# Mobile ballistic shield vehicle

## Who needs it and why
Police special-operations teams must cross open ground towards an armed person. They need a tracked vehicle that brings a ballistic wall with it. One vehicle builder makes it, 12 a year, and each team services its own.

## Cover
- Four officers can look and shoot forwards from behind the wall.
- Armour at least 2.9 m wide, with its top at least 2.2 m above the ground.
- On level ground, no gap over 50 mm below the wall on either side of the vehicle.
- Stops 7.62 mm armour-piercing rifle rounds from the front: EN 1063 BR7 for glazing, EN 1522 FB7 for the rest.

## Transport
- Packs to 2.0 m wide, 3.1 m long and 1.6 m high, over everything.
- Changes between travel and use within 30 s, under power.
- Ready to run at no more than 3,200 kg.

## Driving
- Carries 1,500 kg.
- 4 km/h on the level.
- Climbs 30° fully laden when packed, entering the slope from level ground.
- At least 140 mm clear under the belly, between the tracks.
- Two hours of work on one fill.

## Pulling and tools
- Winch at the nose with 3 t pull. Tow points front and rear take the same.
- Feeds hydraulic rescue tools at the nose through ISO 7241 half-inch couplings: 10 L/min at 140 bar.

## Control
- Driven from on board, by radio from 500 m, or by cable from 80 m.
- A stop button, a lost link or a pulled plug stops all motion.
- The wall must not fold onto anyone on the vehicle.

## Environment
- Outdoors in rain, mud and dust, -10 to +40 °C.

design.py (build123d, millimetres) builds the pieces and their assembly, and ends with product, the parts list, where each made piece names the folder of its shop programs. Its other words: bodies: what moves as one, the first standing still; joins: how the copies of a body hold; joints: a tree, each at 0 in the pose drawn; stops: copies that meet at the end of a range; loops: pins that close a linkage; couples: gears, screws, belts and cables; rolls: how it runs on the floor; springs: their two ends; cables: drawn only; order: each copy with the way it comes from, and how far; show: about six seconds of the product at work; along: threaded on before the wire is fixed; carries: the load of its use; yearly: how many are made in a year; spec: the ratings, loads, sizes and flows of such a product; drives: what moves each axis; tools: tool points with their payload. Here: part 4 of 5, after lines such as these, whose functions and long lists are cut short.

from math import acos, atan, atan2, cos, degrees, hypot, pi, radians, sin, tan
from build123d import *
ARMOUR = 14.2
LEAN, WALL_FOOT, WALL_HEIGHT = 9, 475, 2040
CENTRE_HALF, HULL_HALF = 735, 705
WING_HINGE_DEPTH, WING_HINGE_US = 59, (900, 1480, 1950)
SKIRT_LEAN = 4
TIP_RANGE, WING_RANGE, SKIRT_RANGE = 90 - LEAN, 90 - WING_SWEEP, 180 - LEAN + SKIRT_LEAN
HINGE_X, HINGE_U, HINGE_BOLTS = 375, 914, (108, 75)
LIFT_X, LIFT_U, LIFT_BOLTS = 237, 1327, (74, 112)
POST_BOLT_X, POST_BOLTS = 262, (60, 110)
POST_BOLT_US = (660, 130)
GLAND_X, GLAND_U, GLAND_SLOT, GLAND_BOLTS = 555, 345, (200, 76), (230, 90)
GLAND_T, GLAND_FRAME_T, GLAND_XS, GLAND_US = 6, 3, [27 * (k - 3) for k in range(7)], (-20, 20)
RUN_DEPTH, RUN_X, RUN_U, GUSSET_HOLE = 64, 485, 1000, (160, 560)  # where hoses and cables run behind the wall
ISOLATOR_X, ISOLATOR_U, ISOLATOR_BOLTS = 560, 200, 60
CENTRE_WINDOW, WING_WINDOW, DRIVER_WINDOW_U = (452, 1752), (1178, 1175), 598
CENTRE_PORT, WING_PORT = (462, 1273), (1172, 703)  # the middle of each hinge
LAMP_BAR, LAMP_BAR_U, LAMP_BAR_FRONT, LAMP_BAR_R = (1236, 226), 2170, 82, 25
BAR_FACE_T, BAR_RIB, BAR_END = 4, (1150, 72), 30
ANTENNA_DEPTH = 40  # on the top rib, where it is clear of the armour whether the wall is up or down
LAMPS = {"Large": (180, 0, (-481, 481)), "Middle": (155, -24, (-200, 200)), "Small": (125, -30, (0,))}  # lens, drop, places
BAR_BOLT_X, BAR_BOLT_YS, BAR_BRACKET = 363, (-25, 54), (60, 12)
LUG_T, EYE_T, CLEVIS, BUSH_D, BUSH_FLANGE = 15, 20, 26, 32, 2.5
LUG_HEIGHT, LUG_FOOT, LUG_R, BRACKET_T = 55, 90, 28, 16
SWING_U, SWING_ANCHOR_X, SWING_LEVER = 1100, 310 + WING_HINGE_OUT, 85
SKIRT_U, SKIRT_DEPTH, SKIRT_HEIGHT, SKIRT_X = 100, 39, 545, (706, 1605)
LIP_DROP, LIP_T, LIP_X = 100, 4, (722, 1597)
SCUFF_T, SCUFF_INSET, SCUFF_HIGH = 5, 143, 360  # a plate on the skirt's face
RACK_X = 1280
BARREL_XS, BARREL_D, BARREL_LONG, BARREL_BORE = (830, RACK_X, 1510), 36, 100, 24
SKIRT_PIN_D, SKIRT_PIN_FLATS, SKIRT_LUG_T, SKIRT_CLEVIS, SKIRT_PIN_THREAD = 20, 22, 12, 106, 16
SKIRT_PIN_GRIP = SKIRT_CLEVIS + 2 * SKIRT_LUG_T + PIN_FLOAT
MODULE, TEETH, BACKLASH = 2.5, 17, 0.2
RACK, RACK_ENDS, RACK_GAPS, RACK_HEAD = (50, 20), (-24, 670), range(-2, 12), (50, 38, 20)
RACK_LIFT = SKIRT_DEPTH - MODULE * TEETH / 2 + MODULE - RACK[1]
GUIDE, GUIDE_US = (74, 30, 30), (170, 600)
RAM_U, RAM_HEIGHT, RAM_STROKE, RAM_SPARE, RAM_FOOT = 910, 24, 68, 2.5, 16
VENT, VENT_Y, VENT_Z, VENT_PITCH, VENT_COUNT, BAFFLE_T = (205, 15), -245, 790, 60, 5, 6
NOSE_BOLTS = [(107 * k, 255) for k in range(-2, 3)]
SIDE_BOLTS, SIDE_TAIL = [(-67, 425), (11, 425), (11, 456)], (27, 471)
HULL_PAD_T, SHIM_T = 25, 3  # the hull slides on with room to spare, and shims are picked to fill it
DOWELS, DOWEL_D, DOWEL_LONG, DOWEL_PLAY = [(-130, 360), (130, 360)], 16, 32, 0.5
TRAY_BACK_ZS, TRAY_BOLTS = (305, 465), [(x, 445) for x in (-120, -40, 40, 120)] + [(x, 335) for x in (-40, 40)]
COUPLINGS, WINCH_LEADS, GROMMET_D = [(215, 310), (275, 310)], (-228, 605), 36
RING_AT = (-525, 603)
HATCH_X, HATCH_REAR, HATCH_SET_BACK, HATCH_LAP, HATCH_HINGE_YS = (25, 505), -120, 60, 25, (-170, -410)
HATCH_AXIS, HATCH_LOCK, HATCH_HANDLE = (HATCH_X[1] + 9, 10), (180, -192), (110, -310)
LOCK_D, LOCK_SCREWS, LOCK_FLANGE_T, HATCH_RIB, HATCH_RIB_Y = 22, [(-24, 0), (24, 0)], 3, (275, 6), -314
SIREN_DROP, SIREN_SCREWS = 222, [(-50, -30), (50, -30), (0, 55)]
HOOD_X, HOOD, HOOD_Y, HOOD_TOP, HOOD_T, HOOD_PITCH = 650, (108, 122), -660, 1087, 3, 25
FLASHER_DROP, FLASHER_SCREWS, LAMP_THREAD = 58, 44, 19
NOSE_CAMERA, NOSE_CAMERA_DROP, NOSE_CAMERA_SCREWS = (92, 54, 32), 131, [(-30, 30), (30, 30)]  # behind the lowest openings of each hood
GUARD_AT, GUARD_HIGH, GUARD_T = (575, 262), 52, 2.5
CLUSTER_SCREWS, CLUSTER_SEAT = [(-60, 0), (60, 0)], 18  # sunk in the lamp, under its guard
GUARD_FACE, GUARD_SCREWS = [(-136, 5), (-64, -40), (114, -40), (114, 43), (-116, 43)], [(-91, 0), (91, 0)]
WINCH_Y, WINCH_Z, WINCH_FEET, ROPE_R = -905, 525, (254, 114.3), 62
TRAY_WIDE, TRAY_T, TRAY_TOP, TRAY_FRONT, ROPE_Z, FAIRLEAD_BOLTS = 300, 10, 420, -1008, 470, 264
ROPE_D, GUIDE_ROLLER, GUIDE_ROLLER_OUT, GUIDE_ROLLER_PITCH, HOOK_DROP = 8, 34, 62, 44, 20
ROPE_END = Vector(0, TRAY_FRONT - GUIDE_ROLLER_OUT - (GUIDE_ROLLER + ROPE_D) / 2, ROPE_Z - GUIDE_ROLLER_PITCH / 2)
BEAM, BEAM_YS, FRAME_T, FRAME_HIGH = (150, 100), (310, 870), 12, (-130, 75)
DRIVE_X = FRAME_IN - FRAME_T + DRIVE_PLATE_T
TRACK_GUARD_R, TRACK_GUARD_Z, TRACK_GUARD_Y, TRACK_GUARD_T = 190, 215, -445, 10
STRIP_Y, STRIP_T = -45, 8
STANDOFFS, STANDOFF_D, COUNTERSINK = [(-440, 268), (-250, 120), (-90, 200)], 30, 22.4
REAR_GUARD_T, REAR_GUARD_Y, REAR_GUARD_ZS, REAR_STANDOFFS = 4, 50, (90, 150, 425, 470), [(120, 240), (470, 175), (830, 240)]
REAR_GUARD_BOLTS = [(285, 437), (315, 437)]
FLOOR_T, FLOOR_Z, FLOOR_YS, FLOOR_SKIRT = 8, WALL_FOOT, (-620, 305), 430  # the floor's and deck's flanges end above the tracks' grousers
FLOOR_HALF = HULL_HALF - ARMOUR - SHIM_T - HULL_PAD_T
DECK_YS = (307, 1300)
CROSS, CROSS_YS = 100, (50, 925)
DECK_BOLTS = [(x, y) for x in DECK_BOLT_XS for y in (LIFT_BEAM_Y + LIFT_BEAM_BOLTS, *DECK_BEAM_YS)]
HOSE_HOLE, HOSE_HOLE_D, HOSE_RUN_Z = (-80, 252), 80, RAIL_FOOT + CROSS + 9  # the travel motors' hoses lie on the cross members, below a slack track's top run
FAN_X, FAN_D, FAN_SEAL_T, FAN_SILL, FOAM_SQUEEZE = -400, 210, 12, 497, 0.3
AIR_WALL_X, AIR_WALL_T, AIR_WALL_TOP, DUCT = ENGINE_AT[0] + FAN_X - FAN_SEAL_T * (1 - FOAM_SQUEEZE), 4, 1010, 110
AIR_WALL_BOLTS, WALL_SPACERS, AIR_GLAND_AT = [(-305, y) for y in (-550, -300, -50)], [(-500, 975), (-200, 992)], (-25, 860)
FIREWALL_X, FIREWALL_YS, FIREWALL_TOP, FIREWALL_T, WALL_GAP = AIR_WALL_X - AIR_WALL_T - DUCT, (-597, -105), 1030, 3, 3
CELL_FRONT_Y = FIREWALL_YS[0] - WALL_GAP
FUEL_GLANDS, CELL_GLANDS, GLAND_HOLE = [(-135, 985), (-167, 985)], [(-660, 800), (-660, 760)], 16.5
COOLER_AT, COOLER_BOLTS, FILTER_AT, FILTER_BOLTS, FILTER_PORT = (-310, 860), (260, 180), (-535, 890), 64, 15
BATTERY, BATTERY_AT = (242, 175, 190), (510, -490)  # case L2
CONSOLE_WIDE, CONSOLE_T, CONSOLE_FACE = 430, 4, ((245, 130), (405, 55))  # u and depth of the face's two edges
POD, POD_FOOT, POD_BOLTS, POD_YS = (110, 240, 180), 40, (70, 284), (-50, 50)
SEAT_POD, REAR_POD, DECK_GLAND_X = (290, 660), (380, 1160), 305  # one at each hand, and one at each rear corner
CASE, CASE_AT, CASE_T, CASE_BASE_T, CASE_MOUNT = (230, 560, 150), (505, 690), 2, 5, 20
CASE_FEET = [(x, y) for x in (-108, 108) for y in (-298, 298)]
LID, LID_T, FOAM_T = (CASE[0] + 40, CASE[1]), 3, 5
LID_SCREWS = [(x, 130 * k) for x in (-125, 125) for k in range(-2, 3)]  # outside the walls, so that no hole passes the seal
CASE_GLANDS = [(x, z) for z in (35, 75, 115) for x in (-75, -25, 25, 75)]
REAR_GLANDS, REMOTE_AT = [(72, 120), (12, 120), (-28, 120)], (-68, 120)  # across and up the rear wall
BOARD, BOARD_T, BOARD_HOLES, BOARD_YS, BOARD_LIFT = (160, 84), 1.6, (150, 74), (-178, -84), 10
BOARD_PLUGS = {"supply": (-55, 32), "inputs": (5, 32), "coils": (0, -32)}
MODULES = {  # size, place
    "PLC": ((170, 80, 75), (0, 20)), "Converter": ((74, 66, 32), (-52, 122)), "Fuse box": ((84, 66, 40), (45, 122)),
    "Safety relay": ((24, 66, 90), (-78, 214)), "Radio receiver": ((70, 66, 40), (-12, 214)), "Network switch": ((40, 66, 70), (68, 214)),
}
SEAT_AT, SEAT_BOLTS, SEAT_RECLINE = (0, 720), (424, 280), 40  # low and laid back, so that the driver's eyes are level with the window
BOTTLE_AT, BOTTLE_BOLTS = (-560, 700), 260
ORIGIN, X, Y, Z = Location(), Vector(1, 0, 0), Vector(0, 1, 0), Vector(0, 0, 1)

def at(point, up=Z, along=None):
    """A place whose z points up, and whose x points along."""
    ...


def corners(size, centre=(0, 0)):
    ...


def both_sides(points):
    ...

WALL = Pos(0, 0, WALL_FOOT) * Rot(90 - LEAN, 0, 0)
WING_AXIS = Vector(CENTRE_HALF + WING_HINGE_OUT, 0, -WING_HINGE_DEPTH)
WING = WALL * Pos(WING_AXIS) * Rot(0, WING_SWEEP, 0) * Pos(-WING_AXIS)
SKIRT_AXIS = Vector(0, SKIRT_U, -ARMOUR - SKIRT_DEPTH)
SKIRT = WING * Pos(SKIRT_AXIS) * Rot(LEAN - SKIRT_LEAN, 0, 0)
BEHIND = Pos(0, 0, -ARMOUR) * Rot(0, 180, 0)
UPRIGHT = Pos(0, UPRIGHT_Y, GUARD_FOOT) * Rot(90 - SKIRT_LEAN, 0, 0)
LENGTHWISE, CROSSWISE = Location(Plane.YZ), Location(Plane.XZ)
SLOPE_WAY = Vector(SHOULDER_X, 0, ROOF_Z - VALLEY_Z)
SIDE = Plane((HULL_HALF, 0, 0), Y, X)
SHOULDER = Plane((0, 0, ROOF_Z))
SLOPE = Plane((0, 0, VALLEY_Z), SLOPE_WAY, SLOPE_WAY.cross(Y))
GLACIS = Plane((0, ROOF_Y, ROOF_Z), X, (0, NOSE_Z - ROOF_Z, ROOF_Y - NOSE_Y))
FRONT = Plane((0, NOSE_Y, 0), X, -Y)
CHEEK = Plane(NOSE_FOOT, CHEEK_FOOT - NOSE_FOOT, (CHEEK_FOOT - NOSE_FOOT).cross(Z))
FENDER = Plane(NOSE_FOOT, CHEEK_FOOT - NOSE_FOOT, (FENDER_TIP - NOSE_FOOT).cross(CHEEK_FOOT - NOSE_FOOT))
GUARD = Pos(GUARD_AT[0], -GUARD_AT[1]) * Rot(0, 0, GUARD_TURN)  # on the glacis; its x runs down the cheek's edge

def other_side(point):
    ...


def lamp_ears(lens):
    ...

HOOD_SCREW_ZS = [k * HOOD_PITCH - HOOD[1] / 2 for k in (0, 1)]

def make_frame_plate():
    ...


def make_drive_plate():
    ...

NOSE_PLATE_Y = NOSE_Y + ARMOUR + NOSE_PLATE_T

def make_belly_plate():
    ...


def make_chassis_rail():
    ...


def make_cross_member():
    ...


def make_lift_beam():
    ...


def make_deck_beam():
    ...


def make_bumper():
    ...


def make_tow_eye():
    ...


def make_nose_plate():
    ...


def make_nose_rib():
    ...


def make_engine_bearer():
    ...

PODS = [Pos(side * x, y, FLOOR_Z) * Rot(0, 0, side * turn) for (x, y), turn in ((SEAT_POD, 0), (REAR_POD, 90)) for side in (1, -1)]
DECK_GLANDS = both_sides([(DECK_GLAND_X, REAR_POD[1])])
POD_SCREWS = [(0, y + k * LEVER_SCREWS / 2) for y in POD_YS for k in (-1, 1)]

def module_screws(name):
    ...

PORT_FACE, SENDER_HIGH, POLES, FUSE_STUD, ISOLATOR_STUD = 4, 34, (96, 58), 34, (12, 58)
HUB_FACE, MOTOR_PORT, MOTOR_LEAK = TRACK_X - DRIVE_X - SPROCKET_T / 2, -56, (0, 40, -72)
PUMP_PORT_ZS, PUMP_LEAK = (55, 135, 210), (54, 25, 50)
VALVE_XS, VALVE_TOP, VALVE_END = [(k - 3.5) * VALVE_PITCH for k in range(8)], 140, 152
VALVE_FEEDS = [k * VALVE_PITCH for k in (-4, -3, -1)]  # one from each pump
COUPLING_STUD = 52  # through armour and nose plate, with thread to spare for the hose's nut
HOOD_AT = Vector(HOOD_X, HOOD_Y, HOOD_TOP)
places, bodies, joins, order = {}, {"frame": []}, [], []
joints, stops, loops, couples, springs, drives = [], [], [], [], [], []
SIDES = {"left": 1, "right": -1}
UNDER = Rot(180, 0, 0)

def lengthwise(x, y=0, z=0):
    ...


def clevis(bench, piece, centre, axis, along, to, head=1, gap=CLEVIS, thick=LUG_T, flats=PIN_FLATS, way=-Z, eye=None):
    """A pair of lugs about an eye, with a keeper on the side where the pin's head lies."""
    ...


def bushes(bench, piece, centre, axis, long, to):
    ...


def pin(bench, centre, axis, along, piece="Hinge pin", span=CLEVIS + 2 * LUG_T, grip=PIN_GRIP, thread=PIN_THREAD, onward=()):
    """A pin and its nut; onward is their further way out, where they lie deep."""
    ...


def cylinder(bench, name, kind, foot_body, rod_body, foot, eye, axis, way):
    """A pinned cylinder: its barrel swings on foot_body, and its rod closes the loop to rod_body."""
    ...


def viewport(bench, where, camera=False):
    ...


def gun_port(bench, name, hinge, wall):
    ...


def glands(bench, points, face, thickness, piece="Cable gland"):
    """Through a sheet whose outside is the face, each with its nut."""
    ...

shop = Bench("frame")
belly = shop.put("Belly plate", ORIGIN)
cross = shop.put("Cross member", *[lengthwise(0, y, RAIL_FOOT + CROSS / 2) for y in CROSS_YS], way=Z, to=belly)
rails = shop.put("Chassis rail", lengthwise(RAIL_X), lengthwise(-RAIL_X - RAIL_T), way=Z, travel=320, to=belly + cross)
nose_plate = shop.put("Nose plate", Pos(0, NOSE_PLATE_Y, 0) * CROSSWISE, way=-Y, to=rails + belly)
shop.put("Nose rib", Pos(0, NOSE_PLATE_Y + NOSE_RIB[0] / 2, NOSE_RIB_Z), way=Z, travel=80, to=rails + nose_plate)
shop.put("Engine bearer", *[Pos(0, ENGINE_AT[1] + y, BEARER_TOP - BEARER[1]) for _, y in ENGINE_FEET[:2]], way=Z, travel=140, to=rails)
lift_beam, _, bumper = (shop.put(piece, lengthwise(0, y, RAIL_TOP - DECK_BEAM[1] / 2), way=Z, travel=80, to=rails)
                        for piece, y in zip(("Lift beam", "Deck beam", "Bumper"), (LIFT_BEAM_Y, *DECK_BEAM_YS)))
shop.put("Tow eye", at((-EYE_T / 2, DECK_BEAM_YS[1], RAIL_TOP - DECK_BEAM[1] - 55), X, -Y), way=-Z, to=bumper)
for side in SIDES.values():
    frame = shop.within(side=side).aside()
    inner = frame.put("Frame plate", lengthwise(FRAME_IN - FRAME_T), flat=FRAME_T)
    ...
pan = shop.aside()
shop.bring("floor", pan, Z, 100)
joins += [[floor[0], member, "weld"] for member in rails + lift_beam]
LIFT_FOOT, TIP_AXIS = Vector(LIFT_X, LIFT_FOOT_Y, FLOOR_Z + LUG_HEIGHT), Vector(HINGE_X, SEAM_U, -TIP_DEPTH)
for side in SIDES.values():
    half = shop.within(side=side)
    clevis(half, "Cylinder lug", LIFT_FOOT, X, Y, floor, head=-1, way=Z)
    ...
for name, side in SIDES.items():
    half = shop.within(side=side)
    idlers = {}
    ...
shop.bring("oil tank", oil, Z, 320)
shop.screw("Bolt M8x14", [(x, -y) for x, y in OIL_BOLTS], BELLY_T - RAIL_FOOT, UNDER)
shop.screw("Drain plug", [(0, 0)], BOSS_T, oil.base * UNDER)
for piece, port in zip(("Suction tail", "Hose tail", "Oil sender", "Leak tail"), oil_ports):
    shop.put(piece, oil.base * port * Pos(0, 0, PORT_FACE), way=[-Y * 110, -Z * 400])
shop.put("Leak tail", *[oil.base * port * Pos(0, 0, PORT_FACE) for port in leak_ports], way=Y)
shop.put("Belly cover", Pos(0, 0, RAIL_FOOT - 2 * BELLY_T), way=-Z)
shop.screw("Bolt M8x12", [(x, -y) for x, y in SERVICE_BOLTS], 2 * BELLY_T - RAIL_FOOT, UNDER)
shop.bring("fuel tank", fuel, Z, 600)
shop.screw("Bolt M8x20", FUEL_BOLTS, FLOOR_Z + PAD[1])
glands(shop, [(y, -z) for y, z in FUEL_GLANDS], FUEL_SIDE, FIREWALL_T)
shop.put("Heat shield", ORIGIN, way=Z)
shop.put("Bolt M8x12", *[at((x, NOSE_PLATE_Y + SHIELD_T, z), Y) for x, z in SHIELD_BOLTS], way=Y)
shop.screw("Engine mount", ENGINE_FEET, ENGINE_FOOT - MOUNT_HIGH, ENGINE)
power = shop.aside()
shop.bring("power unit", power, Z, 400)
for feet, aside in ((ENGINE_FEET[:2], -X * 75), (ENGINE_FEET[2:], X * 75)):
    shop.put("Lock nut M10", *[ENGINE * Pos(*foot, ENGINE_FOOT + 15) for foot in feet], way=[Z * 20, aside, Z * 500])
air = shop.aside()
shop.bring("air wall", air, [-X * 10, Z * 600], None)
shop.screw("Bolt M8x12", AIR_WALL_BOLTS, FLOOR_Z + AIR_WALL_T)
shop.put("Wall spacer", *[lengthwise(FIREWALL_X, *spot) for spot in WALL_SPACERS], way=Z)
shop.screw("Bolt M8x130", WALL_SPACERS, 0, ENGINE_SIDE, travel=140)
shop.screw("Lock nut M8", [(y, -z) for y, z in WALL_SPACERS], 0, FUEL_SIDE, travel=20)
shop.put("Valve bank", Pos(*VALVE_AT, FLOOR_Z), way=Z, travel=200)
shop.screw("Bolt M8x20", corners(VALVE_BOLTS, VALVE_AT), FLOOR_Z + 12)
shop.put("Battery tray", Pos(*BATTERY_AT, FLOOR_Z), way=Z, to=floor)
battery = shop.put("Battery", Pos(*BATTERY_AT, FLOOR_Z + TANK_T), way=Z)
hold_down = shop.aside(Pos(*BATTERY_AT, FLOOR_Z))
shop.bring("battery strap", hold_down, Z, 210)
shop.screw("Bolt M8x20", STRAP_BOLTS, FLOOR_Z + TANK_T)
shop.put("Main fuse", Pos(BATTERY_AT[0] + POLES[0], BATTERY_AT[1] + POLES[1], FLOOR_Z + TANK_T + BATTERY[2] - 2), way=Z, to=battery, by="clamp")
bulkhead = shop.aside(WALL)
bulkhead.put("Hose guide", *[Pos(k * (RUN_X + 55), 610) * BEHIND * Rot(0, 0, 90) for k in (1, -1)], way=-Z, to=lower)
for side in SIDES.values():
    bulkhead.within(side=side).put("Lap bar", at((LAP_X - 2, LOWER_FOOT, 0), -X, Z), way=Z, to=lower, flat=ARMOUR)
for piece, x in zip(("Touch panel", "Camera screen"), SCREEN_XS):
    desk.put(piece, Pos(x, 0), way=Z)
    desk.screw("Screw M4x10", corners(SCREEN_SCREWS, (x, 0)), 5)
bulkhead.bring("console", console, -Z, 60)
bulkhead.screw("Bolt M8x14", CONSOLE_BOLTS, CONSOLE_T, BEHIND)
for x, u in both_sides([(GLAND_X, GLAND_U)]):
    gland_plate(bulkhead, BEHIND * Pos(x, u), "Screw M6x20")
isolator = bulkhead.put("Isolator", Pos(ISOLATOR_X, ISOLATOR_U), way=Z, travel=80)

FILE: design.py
bulkhead.screw("Screw M6x16", [(ISOLATOR_X + k * ISOLATOR_BOLTS / 2, ISOLATOR_U) for k in (-1, 1)], 5)
bulkhead.put("Feed fuse", Pos(ISOLATOR_X - ISOLATOR_STUD[0], ISOLATOR_U, ISOLATOR_STUD[1]), way=Z, to=isolator, by="clamp")
shop.bring("lower plate", bulkhead, Plane(WALL).y_dir, 900)
shop.screw("Screw M10x30", both_sides([p for u in POST_BOLT_US for p in corners(POST_BOLTS, (POST_BOLT_X, u))]), 0, WALL)

# Deck with control box, seat, controls and extinguisher
shop.put("Deck", ORIGIN, way=Z, travel=100)
shop.screw("Countersunk screw M8x16", DECK_BOLTS, FLOOR_Z)
shop.screw("Case mount", CASE_FEET, FLOOR_Z, Pos(*CASE_AT))
case = shop.aside(Pos(*CASE_AT, FLOOR_Z + CASE_MOUNT + CASE_BASE_T))
base = case.put("Case base", Pos(0, 0, -CASE_BASE_T))
walls = case.put("Case gland wall", ORIGIN, way=Z, to=base)
walls += case.put("Case wall", Rot(0, 0, 180), way=Z, travel=170, to=base + walls)
case.put("Case rim", Pos(0, 0, CASE[2]), way=Z, to=walls)
FACING_BACK = Rot(0, 0, 180) * CROSSWISE
glands(case, CASE_GLANDS, CROSSWISE * Pos(0, 0, CASE[1] / 2), CASE_T)
for piece, points in (("Cable gland", REAR_GLANDS), ("Remote socket", [REMOTE_AT])):
    glands(case, points, FACING_BACK * Pos(0, 0, CASE[1] / 2), CASE_T, piece)
for name, (_, spot) in MODULES.items():
    case.put(name, Pos(*spot), way=Z, travel=180)
    case.screw("Screw M4x8", module_screws(name), 3)  # like the spacers, set in thread sealant
for y in BOARD_YS:
    case.screw("Board spacer", corners(BOARD_HOLES, (0, y)), 0)
    case.put("Valve board", Pos(0, y, BOARD_LIFT), way=Z, travel=180)
    case.screw("Screw M3x6", corners(BOARD_HOLES, (0, y)), BOARD_LIFT + BOARD_T)
LID_Z = CASE[2] + CASE_BASE_T + FOAM_T * (1 - FOAM_SQUEEZE)
case.put("Case gasket", Pos(0, 0, CASE[2] + CASE_BASE_T), way=Z)
case.put("Case lid", Pos(0, 0, LID_Z), way=Z)
case.screw("Screw M5x12", LID_SCREWS, LID_Z + LID_T)
shop.bring("control box", case, Z, 100)
shop.screw("Screw M6x12", CASE_FEET, 0, case.base)
shop.put("Seat", Pos(*SEAT_AT, FLOOR_Z), way=Z)
shop.screw("Bolt M8x14", corners(SEAT_BOLTS, SEAT_AT), FLOOR_Z + 6)
shop.screw("Cable gland", DECK_GLANDS, FLOOR_Z)
for place, units in zip(PODS, (("Stop button", "Joystick"), ("Push button", "Joystick"), ("Key switch", "Stop button"), ("Push button", "Stop button"))):
    pod = shop.aside(place)
    pod.put("Control pod", ORIGIN)
    for piece, y in zip(units, POD_YS):
        pod.put(piece, Pos(0, y, POD[2]), way=Z)
    pod.screw("Screw M4x10", POD_SCREWS, POD[2] + 5)
    shop.bring("pod", pod, Z, 60)
    shop.screw("Bolt M8x12", corners(POD_BOLTS), CONSOLE_T, place)
shop.put("Extinguisher", Pos(*BOTTLE_AT, FLOOR_Z), way=Z)
shop.screw("Bolt M8x14", [(BOTTLE_AT[0], BOTTLE_AT[1] + k * BOTTLE_BOLTS / 2) for k in (-1, 1)], FLOOR_Z + 6)

# Hull: preheated, MIG welded with low-hydrogen wire
HATCH_SWING = round(180 + degrees(atan((2 * HATCH_AXIS[1] - ARMOUR) / (SLOPE_WAY.length - HATCH_AXIS[0]))), 1)
inside = lambda plane: Location(plane.offset(-ARMOUR))
hull = shop.aside()
glacis = hull.put("Glacis", inside(GLACIS))
front = hull.put("Front plate", inside(FRONT), way=-Y - Z, to=glacis)
slopes, flanks = [], {}
for name, side in SIDES.items():
    half = hull.within(side=side)
    cheek = half.put("Hull cheek", inside(CHEEK), way=CHEEK.z_dir, to=glacis + front, flat=ARMOUR)
    fender = half.put("Hull fender", inside(FENDER), way=FENDER.z_dir, to=cheek + front, flat=ARMOUR)
    slope = half.put("Hull slope", inside(SLOPE), way=Y, to=glacis + slopes, flat=ARMOUR)
    shoulder = half.put("Hull shoulder", inside(SHOULDER), way=Y, to=glacis + slope, flat=ARMOUR)
    flank = half.aside(Location(SIDE))
    plate = flank.put("Hull side", Pos(0, 0, -ARMOUR), flat=ARMOUR)
    flank.put("Vent baffle", at((VENT_Y, VENT_Z + (VENT_COUNT - 1) * VENT_PITCH / 2, -ARMOUR), -Z, X), way=-Z, to=plate)
    flank.put("Lashing ring", Pos(*RING_AT), way=Z, to=plate)
    half.bring("hull side", flank, X, 100)
    joins.extend([plate[0], other, "weld"] for other in glacis + cheek + fender + shoulder)
    slopes += slope
    flanks[name] = slope, shoulder
hull.put("Cell front", Pos(0, CELL_FRONT_Y, 0) * CROSSWISE, way=-Z, travel=480, to=glacis + plate)
for name, side in SIDES.items():
    roof, (slope, shoulder) = hull.within(Location(SLOPE), side=side), flanks[name]
    lid = roof.aside(body=f"{name} hatch")
    hatch = lid.put("Hatch", ORIGIN, flat=ARMOUR)
    lid.put("Hatch handle", Pos(*HATCH_HANDLE, ARMOUR) * Rot(0, 0, 90), way=Z, to=hatch)
    if side < 0:
        ribs = [SLOPE.to_local_coords(Vector(-x, 0, z)).X for x, z in ((AIR_WALL_X - AIR_WALL_T / 2, AIR_WALL_TOP), (FIREWALL_X - FIREWALL_T / 2, FIREWALL_TOP))]
        lid.put("Hatch rib", *[lengthwise(x - HATCH_RIB[1] / 2, HATCH_RIB_Y) for x in ribs], way=-Z, to=hatch)
    roof.bring("hatch", lid, Z, 100)
    lock = roof.within(body=lid.body).centred(Pos(*HATCH_LOCK))
    latch = lock.unit(ORIGIN, ("Hatch lock", lid.body), ("Lock cam", f"{name} hatch lock"), way=-Z)
    lock.screw("Screw M5x12", LOCK_SCREWS, LOCK_FLANGE_T, UNDER)
    for y in HATCH_HINGE_YS:
        hinge = roof.unit(Pos(HATCH_AXIS[0], y, HATCH_AXIS[1]), ("Hatch hinge base", "frame"), ("Hatch hinge eye", lid.body), way=Z, even=Y)
        joins += [[hinge[0], slope[0], "weld"], [hinge[1], hatch[0], "weld"]]
    roof.joint(lid.body, "hinge", "frame", Vector(HATCH_AXIS[0], sum(HATCH_HINGE_YS) / 2, HATCH_AXIS[1]), Y, range=[0, HATCH_SWING], after={f"{name} hatch lock": 90}, holds_by="hand")
    lock.joint(f"{name} hatch lock", "hinge", lid.body, Vector(), -Z, range=[0, 90], holds_by=latch)
    stops.append({"joint": lid.body, "at": HATCH_SWING, "between": hatch + shoulder})
for name, side in SIDES.items():
    half, nose = hull.within(side=side), hull.within(Location(GLACIS), side=side)
    half.put("Flasher", Pos(HOOD_AT), way=GLACIS.z_dir)
    nose.screw("Screw M6x30", [(HOOD_X, FLASHER_DROP + k * FLASHER_SCREWS / 2) for k in (-1, 1)], ARMOUR, UNDER)
    hood = half.aside(Pos(HOOD_AT))
    strip = hood.put("Flasher hood", ORIGIN)
    for k in (1, -1):
        hood.put("Hood side", lengthwise(k * (HOOD[0] - HOOD_T) / 2 - HOOD_T / 2), way=X * k, to=strip, flat=HOOD_T)
    hood.put("Nose camera", ORIGIN, way=Y)
    hood.screw("Screw M4x12", [(x, -y) for x, y in NOSE_CAMERA_SCREWS], HOOD[1], UNDER)
    half.bring("hood", hood, -Y, 160)
    half.screw("Screw M4x12", [(0, z) for z in HOOD_SCREW_ZS], 0, Pos(HOOD_AT) * CROSSWISE)
    nose.put("LED cluster", GUARD, way=Z)
    nose.screw("Screw M6x30", CLUSTER_SCREWS, CLUSTER_SEAT, GUARD, travel=70)
    nose.put("Lamp guard" if side > 0 else "Right lamp guard", GUARD * Pos(0, 0, GUARD_HIGH), way=Z)
    nose.screw("Screw M4x10", GUARD_SCREWS, GUARD_HIGH, GUARD)
nose = hull.within(Location(GLACIS) * Pos(0, -SIREN_DROP))
nose.put("Siren", ORIGIN, way=Z)
nose.screw("Screw M6x30", [(x, -y) for x, y in SIREN_SCREWS], ARMOUR, UNDER)
hull.screw("Grommet", [WINCH_LEADS], 0, Location(FRONT))
glands(hull, [(-x, z) for x, z in CELL_GLANDS], Pos(0, CELL_FRONT_Y, 0) * FACING_BACK, FIREWALL_T)
shop.put("Dowel", *[Pos(x, NOSE_PLATE_Y, z) * CROSSWISE for x, z in DOWELS], way=-Y, to=nose_plate, by="press")
shop.bring("hull", hull, -Y, 1000)
shop.screw("Screw M12x30", NOSE_BOLTS, 0, Location(FRONT))
shop.screw("Quick coupling", COUPLINGS, 0, Location(FRONT), travel=COUPLING_STUD + 10)
for side in SIDES.values():
    half, hand = shop.within(side=side), "" if side > 0 else "Right "
    half.put("Hull shim", lengthwise(FLOOR_HALF + HULL_PAD_T), way=-Z, travel=80, flat=SHIM_T)
    half.screw("Bolt M10x35", SIDE_BOLTS, 0, Location(SIDE))
    guard = half.aside()
    plate = guard.put(f"{hand}track guard".capitalize(), lengthwise(HULL_HALF - TRACK_GUARD_T))
    plate += guard.put("Guard upright", UPRIGHT, way=Y, to=plate, flat=ARMOUR)
    guard.put("Guard strip", Location(SIDE), way=X, to=plate, flat=STRIP_T)
    half.bring("track guard", guard, X, 100)
    half.screw("Countersunk screw M10x25", STANDOFFS, 0, Location(SIDE))
    shop.put(f"{hand}rear guard".capitalize(), ORIGIN, way=X * side + Y)
    half.screw("Bolt M10x16", REAR_STANDOFFS, FLOOR_HALF, LENGTHWISE)
    half.screw("Bolt M8x12", [(-x, z) for x, z in REAR_GUARD_BOLTS], DECK_YS[1] + REAR_GUARD_T, FACING_BACK)

# Winch
WINCH = Pos(0, WINCH_Y, WINCH_Z)
tray = shop.aside()
bed = tray.put("Tray back", Location(FRONT))
bed += tray.put("Winch tray", ORIGIN, way=-Y, to=bed)
tray.put("Tray gusset", *[lengthwise(k * 90 - FRAME_T / 2) for k in (1, -1)], way=-Y - Z, to=bed)
shop.bring("winch tray", tray, -Y, 60)
shop.put("Bolt M12x45", *[Location(FRONT) * Pos(x, z, BRACKET_T) for x, z in TRAY_BOLTS if z > TRAY_TOP], way=[-Y * 55, Z * 300])
shop.screw("Bolt M12x45", [(x, z) for x, z in TRAY_BOLTS if z < TRAY_TOP], BRACKET_T, Location(FRONT), travel=280)
winch = shop.copies("Winch frame", [WINCH]) + shop.copies("Winch drum", [WINCH * LENGTHWISE], "winch drum") + shop.copies("Winch contactor", [WINCH])
shop.step(winch, Z, 150)
shop.screw("Bolt M10x25", corners(WINCH_FEET, (0, -WINCH_Y)), TRAY_T - TRAY_TOP, UNDER)
FAIRLEAD = Pos(0, TRAY_FRONT, ROPE_Z) * CROSSWISE
shop.put("Fairlead", FAIRLEAD, way=-Y)
shop.screw("Bolt M10x16", both_sides([(FAIRLEAD_BOLTS / 2, 0)]), 6, FAIRLEAD)
shop.within(body="hook").put("Hook", Pos(ROPE_END - Z * HOOK_DROP), way=-Y)
shop.joint("winch", "hinge", "frame", WINCH.position, -X, "winch drum")
shop.joint("rope", "cord", "frame", ROPE_END, -Z, "hook", range=[0, 300])  # as far as the hook can hang; the drum holds 25 m, which is pulled out level
couples.append({"follows": "rope", "drive": "winch", "ratio": round(radians(ROPE_R), 4), "drum": winch[1]})
drives.append({"joint": "winch", "by": winch[:2], "rated": 1060, "peak": 1200, "speed": 100, "brake": True})  # 3 t on the first layer of rope

# Centre panel
LIFT_EYE = Vector(LIFT_X, LIFT_U, -ARMOUR - BRACKET_T - LUG_HEIGHT)
SWING_FOOT, SWING_EYE = Vector(SWING_ANCHOR_X, SWING_U, -ARMOUR - LUG_HEIGHT), WING_AXIS + Vector(SWING_LEVER, SWING_U, -SWING_LEVER)
panel = shop.aside(WALL, "centre panel")
upper = panel.put("Upper centre plate", Pos(0, 0, -ARMOUR))
panel.put("Centre strip", ORIGIN, way=Z, to=upper)
panel.put("Lamp bar bracket", *[Pos(k * BAR_BOLT_X, 0, -ARMOUR - BAR_BRACKET[1]) for k in (1, -1)], way=-Z, to=upper)
panel.put("Hose guide", *[Pos(k * (RUN_X + 55), HINGE_U + 24) * BEHIND * Rot(0, 0, 90) for k in (1, -1)], way=-Z, to=upper)
panel.put("Grab handle", *[Pos(k * 200, 1700) * BEHIND * Rot(0, 0, 90) for k in (1, -1)], way=-Z, to=upper)
for name, side in SIDES.items():
    half = panel.within(side=side)
    for u in WING_HINGE_US:
        clevis(half, "Centre knuckle", WING_AXIS + Y * u, Y, X, upper)
    clevis(half, "Cylinder lug", SWING_FOOT, Y, X, upper)
    gun_port(half, f"{name} centre port", CENTRE_PORT, upper)
for name, side in SIDES.items():
    half = panel.within(side=side)
    for pad, spot, pattern, screw, piece, eye, along in (("Hinge pad", (HINGE_X, HINGE_U), HINGE_BOLTS, "Screw M16x30", "Tip lug", TIP_AXIS, -Z),
                                                         ("Lift pad", (LIFT_X, LIFT_U), LIFT_BOLTS, "Screw M12x30", "Cylinder lug", LIFT_EYE, -Y)):
        bracket = half.aside()
        clevis(bracket, piece, eye, X, along, bracket.put(pad, Pos(*spot, -ARMOUR - BRACKET_T)), head=-1)
        half.bring(pad.lower(), bracket, -Z, 60)
        half.screw(screw, corners(pattern, spot), 0)
    viewport(half, Pos(*CENTRE_WINDOW), camera=side > 0)
bar = panel.aside(Pos(0, LAMP_BAR_U, LAMP_BAR_FRONT - BAR_FACE_T))
face = bar.put("Lamp bar face", ORIGIN)
bar.put("Lamp bar rib", *[Pos(0, k * (LAMP_BAR[1] - BAR_FACE_T) / 2 + BAR_FACE_T / 2) * CROSSWISE for k in (1, -1)], way=-Z, to=face)
bar.put("Lamp bar end", ORIGIN, Rot(0, 0, 180), way=-Z, to=face)
glands(bar, [(0, 0)], at((0, LAMP_BAR[1] / 2, -ANTENNA_DEPTH), Y), BAR_FACE_T, "Antenna")
for size, (lens, drop, xs) in LAMPS.items():
    for x in xs:
        bar.unit(Pos(x, drop), (f"{size} lamp", None), (f"{size} lens", None), way=-Z)
        bar.screw("Screw M4x8", [(x + i, -drop - j) for i, j in lamp_ears(lens)], 4, UNDER)
BAR_BOLTS = both_sides([(BAR_BOLT_X, LAMP_BAR_U + y) for y in BAR_BOLT_YS])
panel.screw("Lamp bar spacer", BAR_BOLTS, -ARMOUR)
panel.bring("lamp bar", bar, Z, 130)
panel.screw("Bolt M8x110", BAR_BOLTS, LAMP_BAR_FRONT, travel=120)
shop.bring("centre panel", panel, Plane(WALL).y_dir, 200)
shop.within(WALL).joint("tip", "hinge", "frame", TIP_AXIS - X * HINGE_X, -X, panel.body, range=[-0.02, TIP_RANGE + 0.02],  # the PLC keeps the order of folding
                        after={f"{name} {part}": angle for part, angle in (("skirt", SKIRT_RANGE), ("wing", WING_RANGE)) for name in SIDES})
for name, side in SIDES.items():
    half = shop.within(side=side)
    pin(half.within(WALL, panel.body), TIP_AXIS, -X, Z)
    lift = cylinder(half, f"{name} lift", "Lift", "frame", panel.body, LIFT_FOOT, (WALL * Pos(LIFT_EYE)).position, X, Y * 2 + Z)
    pin(half, LIFT_FOOT, -X, Y, onward=(Y * 90, Z * 600, Y * 1100))
    pin(half.within(WALL, panel.body), LIFT_EYE, -X, Y)
# The cylinders are rated at 125 bar, and their peak is at the relief valve's 160, on the shortest lever; the brake is the load-holding valve.
drives.append({"joint": "tip", "by": lift, "rated": 5500, "peak": 7000, "speed": 6, "brake": True})  # of both cylinders, of which one is named

# Wings and skirts
for name, side in SIDES.items():
    half = shop.within(side=side)
    wing = half.aside(WING, f"{name} wing")
    plate = wing.put("Wing plate", Pos(0, 0, -ARMOUR), flat=ARMOUR)
    wing.put("Wing strip", ORIGIN, way=Z, to=plate, flat=ARMOUR)
    knuckles = wing.put("Wing knuckle", *[at(WING_AXIS + Y * (u - EYE_T / 2), Y, X) for u in WING_HINGE_US], way=-Z, to=plate, flat=EYE_T)
    clevis(wing, "Wing lever", WING_AXIS + Y * SWING_U, Y, X, plate, eye=SWING_EYE)
    heads = (1, -1, 1)
    heels = [clevis(wing, "Skirt lug", SKIRT_AXIS + X * x, X, -Y, plate, head, SKIRT_CLEVIS, SKIRT_LUG_T, SKIRT_PIN_FLATS) for x, head in zip(BARREL_XS, heads)]
    wing.put("Rack guide", *[Pos(RACK_X, u) * BEHIND for u in GUIDE_US], way=-Z, to=plate)
    wing.put("Hose guide", Pos(CENTRE_HALF + 205, RUN_U) * BEHIND, way=-Z, to=plate)
    gun_port(wing, f"{name} wing port", WING_PORT, plate)
    for u, knuckle in zip(WING_HINGE_US, knuckles):
        bushes(wing, "Hinge bush", WING_AXIS + Y * u, Y, EYE_T, [knuckle])
    slide = wing.aside(Pos(RACK_X, 0) * BEHIND, f"{name} rack")
    rack = slide.put("Skirt rack", Pos(0, SKIRT_U, RACK_LIFT))
    slide.put("Rack head", Pos(0, SKIRT_U + RACK_ENDS[1] + RACK_HEAD[2], RACK_LIFT) * CROSSWISE, way=Y, to=rack)
    ram = slide.unit(Pos(0, RAM_U), ("Ram barrel", wing.body), ("Ram rod", slide.body), way=Y)
    wing.bring("rack", slide, Y, 600)
    wing.screw("Screw M12x30", corners(HINGE_BOLTS, (RACK_X, RAM_U)), 0)
    viewport(wing, Pos(*WING_WINDOW))
    skirt = half.aside(SKIRT, f"{name} skirt")
    apron = skirt.put("Skirt plate", Pos(0, 0, -ARMOUR / 2), flat=ARMOUR)
    skirt.put("Skirt lip", Pos(sum(LIP_X) / 2, -LIP_DROP, ARMOUR / 2), way=Z, to=apron)
    skirt.put("Scuff plate", Pos(sum(SKIRT_X) / 2, SCUFF_HIGH / 2 - SKIRT_HEIGHT, ARMOUR / 2), way=Z, to=apron)
    barrels = [skirt.put("Skirt pinion" if x == RACK_X else "Skirt barrel", Rot(SKIRT_LEAN - LEAN, 0, 0) * at((x - BARREL_LONG / 2, 0, 0), X, Z), way=Y, to=apron, flat=BARREL_LONG) for x in BARREL_XS]
    for x, barrel in zip(BARREL_XS, barrels):
        bushes(skirt, "Skirt bush", X * x, X, BARREL_LONG, barrel)
    wing.bring("skirt", skirt, -Z, 80)
    for x, head in zip(BARREL_XS, heads):
        pin(wing, SKIRT_AXIS + X * x, X * head, Y, "Skirt pin", SKIRT_CLEVIS + 2 * SKIRT_LUG_T, SKIRT_PIN_GRIP, SKIRT_PIN_THREAD)
    half.bring("wing", wing, X, 200)
    wall = half.within(WALL, panel.body)
    for u in WING_HINGE_US:
        pin(wall, WING_AXIS + Y * u, Y, X)
    swing = cylinder(wall, f"{name} swing", "Swing", panel.body, wing.body, SWING_FOOT, (WALL.inverse() * WING * Pos(SWING_EYE)).position, -Y, -Z)
    pin(wall, SWING_FOOT, Y, X)
    pin(half.within(WING, wing.body), SWING_EYE, Y, X)
    wall.joint(wing.body, "hinge", panel.body, WING_AXIS + Y * WING_HINGE_US[1], Y, range=[0, WING_RANGE], after={skirt.body: SKIRT_RANGE})
    wing.joint(skirt.body, "hinge", wing.body, SKIRT_AXIS + X * RACK_X, X, range=[0, SKIRT_RANGE])
    wing.joint(slide.body, "slide", wing.body, Vector(RACK_X, SKIRT_U, -ARMOUR - RACK[1] / 2), -Y, range=[-RAM_SPARE, RAM_STROKE - RAM_SPARE])
    stops.append({"joint": skirt.body, "at": 0, "between": apron + heels[1][:1]})  # pushed backward, it swings up on the ram's shock valve
    couples.append({"follows": slide.body, "drive": skirt.body, "ratio": round(radians(MODULE * TEETH / 2), 5), "between": rack + barrels[1]})
    drives += [{"joint": wing.body, "by": swing, "rated": 1300, "peak": 1660, "speed": 15, "brake": True},
               {"joint": skirt.body, "by": ram, "rated": 210, "peak": 270, "speed": 35, "brake": True}]  # raising

HOSE, SLEEVED, WIRE, LIVE = "black rubber", "#33322c plastic", "dark grey plastic", "#b02018 plastic"


def on(copy, *point):
    """A point of a piece, where that copy stands."""
    piece, _, number = copy.rpartition("-")
    return (places[piece][int(number) - 1] * Pos(*point)).position


def wall(x, u, depth):
    return (WALL * Pos(x, u, -depth)).position


def on_wing(side, x, u, depth):
    point = (WING * Pos(x, u, -depth)).position
    return point if side > 0 else other_side(point)


def boxed(x, y, z):
    return Vector(CASE_AT[0] + x, CASE_AT[1] + y, FLOOR_Z + CASE_MOUNT + CASE_BASE_T + z)


def bulkhead_way(side, column, row, ahead, behind):
    """Through one hole of a gland plate, from the engine bay to the crew's side."""
    return [wall(side * (GLAND_X + GLAND_XS[column]), GLAND_U + GLAND_US[row], depth) for depth in (-ahead, behind)]


def across_x(spot, *xs):
    return [(x, *spot) for x in xs]


def air_wall_way(column):
    """Through one hole of the air wall's gland plate, from the engine's side into the duct."""
    return across_x((AIR_GLAND_AT[0] + GLAND_US[0], AIR_GLAND_AT[1] + GLAND_XS[column]), AIR_WALL_X + 50, AIR_WALL_X - 60)


def lead(d, finish, *legs):
    """Each leg is a body and the corners of the run on it, rounded to 3.5 diameters; between two legs the lead hangs free."""
    through = []
    for body, *run in legs:
        points = [Vector(p) for p in run]
        ways = [(b - a).normalized() for a, b in zip(points, points[1:])]
        spots = [(points[0], ways[0])]
        for corner, a, b in zip(points[1:], ways, ways[1:]):
            half = radians(a.get_angle(b)) / 2
            if half > 0.02:
                crown = [(corner + (b - a).normalized() * 3.5 * d * (1 / cos(half) - 1), (a + b).normalized())] if half > 0.4 else []
                spots += [(corner - a * 3.5 * d * tan(half), a), *crown, (corner + b * 3.5 * d * tan(half), b)]
        through += [[body, [round(v, 2) for v in p], [round(v, 4) for v in way]] for p, way in spots + [(points[-1], ways[-1])]]
    return {"d": d, "finish": finish, "through": through}


def fixed(d, finish, *run):
    return lead(d, finish, ("frame", *run))


def jumper(d, first, second, lift, body="frame"):
    """A loop between two terminals; each is a copy and a point on it, and lift is the way out along the piece's z."""
    (a, (ax, ay, az)), (b, (bx, by, bz)) = first, second
    return lead(d, WIRE, (body, on(a, ax, ay, az), on(a, ax, ay, az + lift), on(b, bx, by, bz + lift), on(b, bx, by, bz)))


def rising(point, z):
    return [point, (point.X, point.Y, z)]


def valve(section, port, z):
    return rising(on("Valve bank-1", VALVE_XS[section], 24 - 48 * port, VALVE_TOP), z)


def over_tip(x):
    """The ends of the slack loop at the centre panel's hinge: on the frame, and on the panel."""
    return ([wall(x, u, RUN_DEPTH + belly) for u, belly in ((560, 0), (640, 0), (675, 16))],
            [wall(x, u, RUN_DEPTH + belly) for u, belly in ((885, 16), (920, 0))])


def to_ram(side, k):
    u = RUN_U + 16 * (1 - k)
    return [on_wing(side, x, at_u, depth) for x, at_u, depth in ((865, u, RUN_DEPTH + 14), (900, u, RUN_DEPTH), (1000, u, RUN_DEPTH),
                                                                (1170, RAM_U + 34 - 20 * k, 50), (RACK_X - 24, RAM_U + 34 - 20 * k, 50))]


def valve_port(copy, side, y, z):
    """Into the side of a cylinder's load-holding valve."""
    return [on(copy, side * x, y, z) for x in (34, 26)]


def terminal(name, x=0, y=0):
    if name in MODULES:
        return on(f"{name}-1", x, y, MODULES[name][0][2])
    return on(f"Valve board-{x}", *BOARD_PLUGS[name], BOARD_T)


def from_box(end, column, row, shift=0):
    """From a terminal in the control box, out through one gland in front. Two thin cables may share it."""
    x, z = CASE_GLANDS[4 * row + column]
    high = max(z, min(end.Z - boxed(0, 0, 0).Z + 48, 135), 90)
    near = end.Y < CASE_AT[1] - 150
    return [*rising(end, boxed(0, 0, z if near else high).Z), *([] if near else [boxed(x + shift, -130, high)]), boxed(x + shift, -255, z), boxed(x + shift, -CASE[1] / 2 - 70, z)]


def from_rear(end, gland, shift):
    x, z = REAR_GLANDS[gland]
    return [*rising(end, boxed(0, 0, z + shift).Z), *[boxed(-x, CASE[1] / 2 + y, z + shift) for y in (-28, 50)]]


def under(copy, z, x=0):
    """Up into a unit on a pod."""
    return rising(on(copy, x, 0, -45), z)[::-1]


def through_glacis(x, drop, out=0, inside=55):
    return [GLACIS.from_local_coords((x, -drop, z)) for z in (-inside, out)]


# Hydraulics: the triple pump draws from the foot of the tank. Two piston sections of 36 L/min feed the tracks' valves, and swash back above 185 bar
# so that the engine doesn't stall; a gear section of 13 L/min feeds the six cylinders and the tool couplings. The oil returns through filter and cooler.
# The cases of the pump and of both travel motors drain straight to the tank. On the crew's side every hose lies in a woven burst sleeve to ISO 3457.
# Cooling: the engine's fan and the cooler's draw 0.5 m3/s through the intake and the duct, at 9 m/s, and push it out of the bay through belly and side.
INLET, PUMP_CASE, FILTER_IN = on("Pump-1", 0, -66, 38), on("Pump-1", *PUMP_LEAK), on("Return filter-1", 0, FILTER_PORT, 95)
SUCTION, RETURN, OIL_PLUG, LEAK, FUEL, FUEL_VENT = (on(f"{piece}-1", 0, 0, SENDER_HIGH) for piece in ("Suction tail", "Hose tail", "Oil sender", "Leak tail", "Fuel sender", "Vent valve"))
DRAIN, FILTER_OUT = on("Valve bank-1", -VALVE_END, 0, 95), on("Return filter-1", 45, FILTER_PORT, 62)
COOLER_OUT, GAP_X = on("Oil cooler-1", 145, -85, 72), -FLOOR_HALF - HULL_PAD_T / 2
through_walls = lambda k: across_x(FUEL_GLANDS[k], FIREWALL_X - 45, AIR_WALL_X + 62)
hoses = [
    fixed(48, HOSE, SUCTION, SUCTION - Y * 50, (SUCTION.X, 138, 303), *rising(INLET, 303)[::-1]),
    *[fixed(16, HOSE, *rising(on("Pump-1", 0, 66, z), 690), *rising(on("Valve bank-1", x, 0, VALVE_TOP), 690)[::-1]) for z, x in zip(PUMP_PORT_ZS, VALVE_FEEDS)],
    fixed(25, HOSE, DRAIN, DRAIN - X * 92, (DRAIN.X - 92, DRAIN.Y, FILTER_IN.Z), (DRAIN.X - 92, FILTER_IN.Y, FILTER_IN.Z), FILTER_IN),
    fixed(25, HOSE, FILTER_OUT, (FILTER_OUT.X, COOLER_AT[0] - 145, FILTER_OUT.Z)),
    fixed(25, HOSE, COOLER_OUT, (COOLER_OUT.X, -55, COOLER_OUT.Z), (-222, -98, 590), (-222, -98, 400), (RETURN.X, 150, RETURN.Z), RETURN),
    fixed(16, HOSE, PUMP_CASE, PUMP_CASE + Y * 62, (165, -150, 560), (165, -85, 470), (150, -85, 400), (LEAK.X, 150, LEAK.Z), LEAK),
    fixed(10, HOSE, *rising(FUEL, FUEL.Z + 65), *through_walls(0), (-150, -120, 860), (-150, -120, 680), on("Engine-1", -300, 125, 120)),
    fixed(8, HOSE, *rising(FUEL_VENT, 1020), (GAP_X, FUEL_VENT.Y, 1020), (GAP_X, FUEL_VENT.Y, 380)),  # the tank breathes to the open air under the floor
    fixed(8, LIVE, on("Extinguisher-1", 0, -45, 420), on("Extinguisher-1", 0, -200, 420), *bulkhead_way(-1, 2, 0, 50, 80)[::-1],  # bursts at a fire, and lets the agent out
          *air_wall_way(0)[::-1], (-110, -110, 880), (-110, -400, 960), (AIR_WALL_X, -440, 990)),
    *[fixed(12, HOSE, *valve(2, port, 760 + 16 * port), (x, -555, 760 + 16 * port), (x, -555, z), on(f"Quick coupling-{port + 1}", 0, 0, -COUPLING_STUD)) for port, (x, z) in enumerate(COUPLINGS)],
]

for number, (name, side) in enumerate(SIDES.items(), 1):
    motor_case, tail = on(f"Drive motor-{number}", *MOTOR_LEAK), on(f"Leak tail-{number + 1}", 0, 0, SENDER_HIGH)
    hoses.append(fixed(16, HOSE, motor_case, (tail.X, motor_case.Y, motor_case.Z), tail + Y * 70, tail))
    for port in (0, 1):
        tier = side * (2 * port - 1)
        drop, level, gallery = 205 + 20 * (side + port), HOSE_HOLE[1] + 10 * tier, side * (DRIVE_X + MOTOR_PORT - 18 * tier)
        motor = on(f"Drive motor-{number}", side * (20 - 40 * port), 50, MOTOR_PORT)
        hoses.append(fixed(16, HOSE, *valve(side > 0, port, 730 + 20 * port), (drop, HOSE_HOLE[0], 730 + 20 * port), (drop, HOSE_HOLE[0], level),
                           (gallery, HOSE_HOLE[0], level), *[(gallery, y - CROSS / 2, HOSE_RUN_Z) for y in CROSS_YS], *rising(motor, 368 - 20 * port)[::-1]))
        starts = []
        for column, section_k in ((port, 5), (2 + port, 5 + side), (4 + port, 5 + 2 * side)):
            crossing = air_wall_way(column + 1)
            _, y, high = crossing[0] if side < 0 else (0, 0, 858)
            starts.append([*valve(section_k, port, high), *([] if side > 0 else [(400, y, high), *crossing]), *bulkhead_way(side, column, 1, 70, RUN_DEPTH + 60 * (column < 2))])
        lift_port = valve_port(f"Lift barrel-{number}", side, 56, 138 - 26 * port)
        hoses.append(lead(12, SLEEVED, ("frame", *starts[0], (side * (440 + 10 * port), 335, lift_port[0].Z), (side * 390, 335, lift_port[0].Z)), (f"{name} lift barrel", *lift_port)))
        below, above = over_tip(side * (RUN_X + 18 * port))
        hoses.append(lead(12, SLEEVED, ("frame", *starts[1], *below), ("centre panel", *above, wall(side * (RUN_X + 18 * port), 942, RUN_DEPTH)),
                          (f"{name} swing barrel", *valve_port(f"Swing barrel-{number}", side, 48, 112 + 26 * port))))
        x, u = side * (RUN_X + 18 * (2 + port)), RUN_U + 16 * (1 - port)
        below, above = over_tip(x)
        hoses.append(lead(12, SLEEVED, ("frame", *starts[2], *below), ("centre panel", *above, wall(x, u, RUN_DEPTH), wall(side * 595, u, RUN_DEPTH), wall(side * 615, u, RUN_DEPTH + 8)),
                          (f"{name} wing", *to_ram(side, port))))

# Supply rails
#   12 V, from the 60 Ah gel battery and the engine's 50 A alternator, through the 300 A main fuse and the isolator:
#     starter, 200 A, and winch motor with its contactor and brake, 300 A: 50 mm2 each, back through the engine block
#     fuse and relay box, through the 60 A feed fuse on 10 mm2: cooler fan 10 A (fan loom), five lamps 9 A (lamp cable), work lamps 5 A, flashers 2 A
#     and siren 8 A (nose loom), converter 20 A, and through key switch and safety relay the ignition, starter solenoid and winch contactor's coils (engine loom)
#   24 V 10 A, from the converter: PLC, radio receiver, network switch, touch panel, joysticks, senders, and through the safety relay the two valve boards
# Drives and sensors
#   tracks, lift, wings, skirts, tools: 16 valve coils of 0.8 A, one channel each on the valve boards, pulsed by 16 PLC outputs (valve loom)
#   lamps, work lamps, flashers, siren, fan, starter, winch in and out: the eight relays of the fuse box, which the PLC switches over RS-485
#   track brakes: spring-applied, lifted by the motors' oil pressure; the cylinders are held by their load-holding valves
#   end switches of the six cylinders: 12 PLC inputs (one switch cable a side); oil and fuel senders: PLC inputs (valve loom and fan loom)
#   joysticks, horn button and seat switch: PLC (seat loom); touch panel: PLC; camera screen and the three cameras: network switch, PoE
#   remote control: the antenna's coax to the radio receiver, and the socket for the 100 m cable to the network switch and, with its two stop pairs, to the safety relay
#   stops: the buttons at the seat and at both rear corners, the radio's and the cable control's stop contacts and the PLC's watchdog lie in series in both channels
#     of the safety relay, which cuts the valve boards' supply, the ignition and the winch contactor's coils; a lost link or a pulled plug opens that remote control's contacts
#   key switch: off, on board, cable, radio; it bridges in both channels the stop contacts of each remote control that is not chosen, and two PLC inputs let only the chosen station drive
#   folding: the button at the right rear corner, from where the whole deck is in view, reports it clear and moves nothing; the wall then folds only while
#     the remote control's button is held, by radio or cable from outside its sweep, with the seat empty, and after a warning from the siren
PLUS, MINUS = on("Main fuse-1", 0, 0, FUSE_STUD), on("Battery-1", -POLES[0], POLES[1], BATTERY[2] - 2)
FEED, SWITCHED = (on("Isolator-1", k * 17, 0, 46.5) for k in (1, -1))
STARTER, JUNCTION = on("Engine-1", -195, 209, -45), on("Valve bank-1", VALVE_END - 12, 0, VALVE_TOP - 15)
to_winch = lambda k: [(WINCH_LEADS[0], y, WINCH_LEADS[1] + 7 * k) for y in (-700, WINCH_Y + 46)]
to_bay = lambda column, ahead: bulkhead_way(1, column, 0, ahead, 75)[::-1]
to_gusset = lambda x, y, z: [(at_x, GUSSET_HOLE[0] + y, GUSSET_HOLE[1] + z) for at_x in (450, x)]
to_screen = lambda copy, u: [wall(260, 140, 70), wall(260, u, 36), on(copy, 0, u - 320, -55), on(copy, 0, u - 320, -32)]
to_camera = lambda x: through_glacis(x, NOSE_CAMERA_DROP, 20.8)
wires = [
    fixed(12, LIVE, *rising(PLUS, 750), (650, -330, 750), (650, FEED.Y, FEED.Z), FEED),
    fixed(12, LIVE, SWITCHED, SWITCHED - X * 120, (100, -15, 560), (STARTER.X, -30, STARTER.Z), STARTER),
    fixed(12, LIVE, STARTER + X * 14, (-31, -72, 492), (-31, -74, 390), (-31, -230, 390), (-165, -380, 390), (-165, -520, 390), (WINCH_LEADS[0], -600, 560), *to_winch(1)),
    fixed(12, WIRE, *rising(MINUS, 720), *rising(on("Bell housing-1", 0, 76, 55), 720)[::-1]),
    fixed(12, WIRE, on("Engine-1", -378, -145, 0), on("Engine-1", -378, -260, 0), *to_winch(-1)),
    fixed(5, WIRE, on("Engine-1", -368, -125, 130), on("Engine-1", -368, -250, 130), *[(WINCH_LEADS[0] + 10.5, y, WINCH_LEADS[1]) for y in (-700, WINCH_Y + 46)]),
    fixed(8, LIVE, *from_box(terminal("Fuse box", -30), 0, 2), *to_bay(0, 66), on("Feed fuse-1", 0, 52, 4)),
    fixed(8, WIRE, *from_box(terminal("Fuse box", -15), 1, 2), *to_bay(1, 60), (424, -90, 800), *rising(MINUS + Y * 6, 800)[::-1]),
    fixed(6, WIRE, *from_box(terminal("Fuse box", 0), 1, 1), *to_bay(2, 32), (-170, 10, 790), (-225, -100, 860), on("Oil cooler-1", 145, 0, 25)),
    fixed(8, WIRE, *from_box(terminal("Safety relay", 0, -14), 2, 2), *to_bay(3, 48), (-180, 0, 760), (-180, -100, 690), on("Engine-1", -330, 125, 130)),
    fixed(8, WIRE, *from_box(terminal("Fuse box", 15), 2, 1), *to_bay(4, 60), (618, -60, 960), (618, -400, 960), *through_glacis(HOOD_X + 4, FLASHER_DROP)),
    fixed(10, WIRE, *from_box(terminal("coils", 1), 3, 2), *to_bay(5, 60), *rising(JUNCTION, 745)[::-1]),
    fixed(8, WIRE, *from_box(terminal("Network switch", -10), 0, 1), *to_bay(6, 60), (622, -90, 935), (622, -440, 935), *to_camera(HOOD_X + 4)),
    fixed(5, WIRE, *rising(JUNCTION + Y * 11, 650), (600, -30, 650), (150, -45, 630), (125, -80, 560), (125, -80, 400), (OIL_PLUG.X, 120, OIL_PLUG.Z), OIL_PLUG),
    fixed(5, WIRE, on("Oil cooler-1", 145, 60, 80), on("Oil cooler-1", 175, 60, 80), *through_walls(1)[::-1], on("Fuel sender-1", 45, 0, 26), on("Fuel sender-1", 14, 0, 26)),
    fixed(5, WIRE, *from_box(terminal("PLC", -70), 0, 0, -2.5), *to_gusset(260, 0, -6), *to_screen("Touch panel-1", 300)),
    fixed(5, WIRE, *from_box(terminal("Network switch", 0), 0, 0, 2.5), *to_gusset(260, 0, 6), *to_screen("Camera screen-1", 315)),
]
# The pods: beside the seat, and at the rear corners
beside_box = lambda y, z: [(CASE_AT[0] - CASE[0] / 2 - 12, at_y, z) for at_y in (CASE_AT[1] + CASE[1] / 2 + 50, y)]
wires += [
    fixed(5, WIRE, *from_rear(terminal("Safety relay", -5, 0), 0, 2.5), *beside_box(SEAT_POD[1] + POD_YS[0], 570), *under("Stop button-1", 570)),
    fixed(5, WIRE, *from_rear(terminal("PLC", -65, 18), 0, -2.5), *beside_box(SEAT_POD[1] + POD_YS[1], 560), *under("Joystick-1", 560, 8)),
    *[fixed(5, WIRE, *under(f"Joystick-{number}", FLOOR_Z + 22, -8 * side)[::-1], on("Seat-1", side * 150, SEAT_POD[1] + POD_YS[1] - SEAT_AT[1], 22)) for number, side in enumerate((1, -1), 1)],
    fixed(5, WIRE, *under("Joystick-2", 575, -8)[::-1], *under("Push button-1", 575)),
    fixed(5, WIRE, *from_rear(terminal("Safety relay", 5, 0), 1, 2.5), *under("Stop button-2", 570, -8)),
    fixed(5, WIRE, *from_rear(terminal("Fuse box", -10, 14), 1, -2.5), *under("Key switch-1", 560)),
    fixed(5, WIRE, *from_rear(terminal("Safety relay", -5, -10), 2, 0), *under("Key switch-1", 550, 8)),
    fixed(5, WIRE, *under("Stop button-2", 580)[::-1], *[(*spot, z) for spot, zs in zip(DECK_GLANDS, ((540, 445), (445, 540))) for z in zs], *under("Stop button-3", 580)),
    fixed(5, WIRE, *under("Stop button-3", 575, 8)[::-1], *under("Push button-2", 575)),
]
# On the nose, each lamp passes the loom on to the next, and the left camera the right one's cable
nose_holes = [(HOOD_X, FLASHER_DROP), GUARD_AT, (0, SIREN_DROP), (-GUARD_AT[0], GUARD_AT[1])]
into_cell = lambda k: [(CELL_GLANDS[k][0], y, CELL_GLANDS[k][1]) for y in (CELL_FRONT_Y - 32, -490 - 30 * k)]
wires += [fixed(6, WIRE, *through_glacis(x - 4, a, 0, 40)[::-1], *through_glacis(next_x + 4, b, 0, 40)) for (x, a), (next_x, b) in zip(nose_holes, nose_holes[1:])]
wires += [
    fixed(6, WIRE, *through_glacis(-GUARD_AT[0] - 4, GUARD_AT[1], 0, 40)[::-1], *into_cell(0), *through_glacis(-HOOD_X, FLASHER_DROP)),
    fixed(6, WIRE, *to_camera(HOOD_X - 4)[::-1], (480, -608, 870), (-300, -612, 870), (-480, -632, 760), *into_cell(1), *to_camera(-HOOD_X)),
]
# Up the wall to the lamp bar, the observation camera and the antenna
lamp_row = ["Large lamp-2", "Middle lamp-2", "Small lamp-1", "Middle lamp-1", "Large lamp-1"]
for d, k, start, end in ((8, 2, from_box(terminal("Fuse box", 30), 3, 1), [wall(615, 1990, 30), on(lamp_row[0], 8, 6, -125), on(lamp_row[0], 8, 6, -60)]),
                         (5, 1, from_box(terminal("Radio receiver", 25, -12), 3, 0, 2.5), [wall(605, 1990, 24), wall(440, 2020, 36), wall(60, 2020, 36), wall(0, 2200, 5), on("Antenna-1", 0, 0, -40), on("Antenna-1", 0, 0, -10)]),
                         (5, 0, from_box(terminal("Network switch", 10), 3, 0, -2.5), [wall(595, 1700, 24), wall(590, 1882, 60), on("Camera-1", -10, 130, -45)])):
    x = RUN_X + 92 + 10 * k
    below, above = over_tip(x)
    wires.append(lead(d, WIRE, ("frame", *start, wall(662 + 9 * k, 170, RUN_DEPTH), wall(662 + 9 * k, 440, RUN_DEPTH), *below),
                      ("centre panel", *above, wall(x, 950, RUN_DEPTH), wall(x, 1000, 24), wall(595 + 10 * k, 1200, 24), *end)))
wires += [jumper(6, (a, (-8, 6, -60)), (b, (8, 6, -60)), -23, "centre panel") for a, b in zip(lamp_row, lamp_row[1:])]
# The end switches: from the PLC to the lift cylinder, on to the wing's and on to the skirt's
for number, (name, side) in enumerate(SIDES.items(), 1):
    lift_plug, swing_plug = (lambda y, z, copy=copy: valve_port(f"{copy} barrel-{number}", side, y, z) for copy in ("Lift", "Swing"))
    along = [(400, 355, 540)] if side > 0 else [(440, 362, 490), (-340, 362, 490), (-400, 350, 545), (-370, 335, 590)]
    wires.append(lead(6, WIRE, ("frame", *from_box(terminal("PLC", 20 + 20 * side), 1 + (side > 0), 0), *along), (f"{name} lift barrel", *lift_plug(62, 82))))
    below, above = over_tip(side * (RUN_X - 12))
    wires.append(lead(6, WIRE, (f"{name} lift barrel", *lift_plug(48, 90)[::-1]), ("frame", (side * 385, 315, 620), (side * 430, 315, 620), wall(side * 440, 440, RUN_DEPTH), *below),
                      ("centre panel", *above, wall(side * (RUN_X - 12), 945, RUN_DEPTH)), (f"{name} swing barrel", *swing_plug(54, 82))))
    wires.append(lead(6, WIRE, (f"{name} swing barrel", *swing_plug(38, 92)[::-1]), ("centre panel", *[wall(side * x, RUN_U - 16, RUN_DEPTH + 22) for x in (500, 615)]), (f"{name} wing", *to_ram(side, 2))))
# Inside the control box
for first, second in ((("Fuse box", -22, 14), ("Converter", -20)), (("Converter", 0, 14), ("Safety relay", 0, 10)), (("Converter", 10, -12), ("PLC", -50, 18)),
                      (("Converter", 24, 12), ("Radio receiver", -15)), (("Radio receiver", 15), ("Network switch", 0, 14)), (("Network switch", 0, -14), ("PLC", 70, 18)),
                      (("Radio receiver", 0, -12), ("PLC", -10, 18)), (("Safety relay", 6, 0), ("supply", 2)), (("supply", 2), ("supply", 1)),
                      (("PLC", 20, -18), ("inputs", 2)), (("PLC", 55, -18), ("inputs", 1)), (("coils", 2), ("coils", 1)),
                      (("PLC", 40, 18), ("Fuse box", 0, -14)), (("PLC", -78, 18), ("Safety relay", -7, -18)), (("Radio receiver", -25, 12), ("Safety relay", 7, 18)),
                      (("Fuse box", -34, 16), ("Safety relay", 7, -10))):
    a, b = terminal(*first), terminal(*second)
    high = max(a.Z, b.Z, terminal("PLC").Z * (a.Y > CASE_AT[1] > b.Y)) + 18
    wires.append(fixed(4, WIRE, *rising(a, high), *rising(b, high)[::-1]))
plug = on("Remote socket-1", 0, 0, -8)
wires.append(fixed(4, WIRE, plug, *rising(terminal("Network switch", 0, 6), plug.Z)[::-1]))
wires.append(fixed(4, WIRE, plug + Z * 5, plug + Z * 5 - Y * 30, *rising(terminal("Safety relay", 7, -18), plug.Z + 10)[::-1]))

rope = fixed(ROPE_D, "zinc steel", (0, WINCH_Y, WINCH_Z - ROPE_R - 7.8), (0, TRAY_FRONT + 20, ROPE_Z - 1), (0, TRAY_FRONT - GUIDE_ROLLER_OUT, ROPE_Z - 1))
OVER_ROLLER = Vector(0, -1, 1).normalized()
rope["through"] += [["frame", [*(ROPE_END + (Y + OVER_ROLLER) * (GUIDE_ROLLER + ROPE_D) / 2)], [*X.cross(OVER_ROLLER)]], ["frame", [*ROPE_END], [0, 0, -1]], ["hook", [*(ROPE_END - Z * HOOK_DROP)], [0, 0, -1]]]
cables = [rope, *hoses, *wires]


def every(name, piece):
    return [place * piece for place in places[name]]


if __name__ == "__main__":
    assembly = Compound(children=[
        *every("Belly plate", make_belly_plate()),  # Belly plate
        *every("Cross member", make_cross_member()),  # Cross member
        *every("Chassis rail", make_chassis_rail()),  # Chassis rail
        *every("Nose plate", make_nose_plate()),  # Nose plate
        *every("Nose rib", make_nose_rib()),  # Nose rib
        *every("Engine bearer", make_engine_bearer()),  # Engine bearer
        *every("Lift beam", make_lift_beam()),  # Lift beam
        *every("Deck beam", make_deck_beam()),  # Deck beam
        *every("Bumper", make_bumper()),  # Bumper
        *every("Tow eye", make_tow_eye()),  # Tow eye
        *every("Frame plate", make_frame_plate()),  # Frame plate
        *every("Drive plate", make_drive_plate()),  # Drive plate
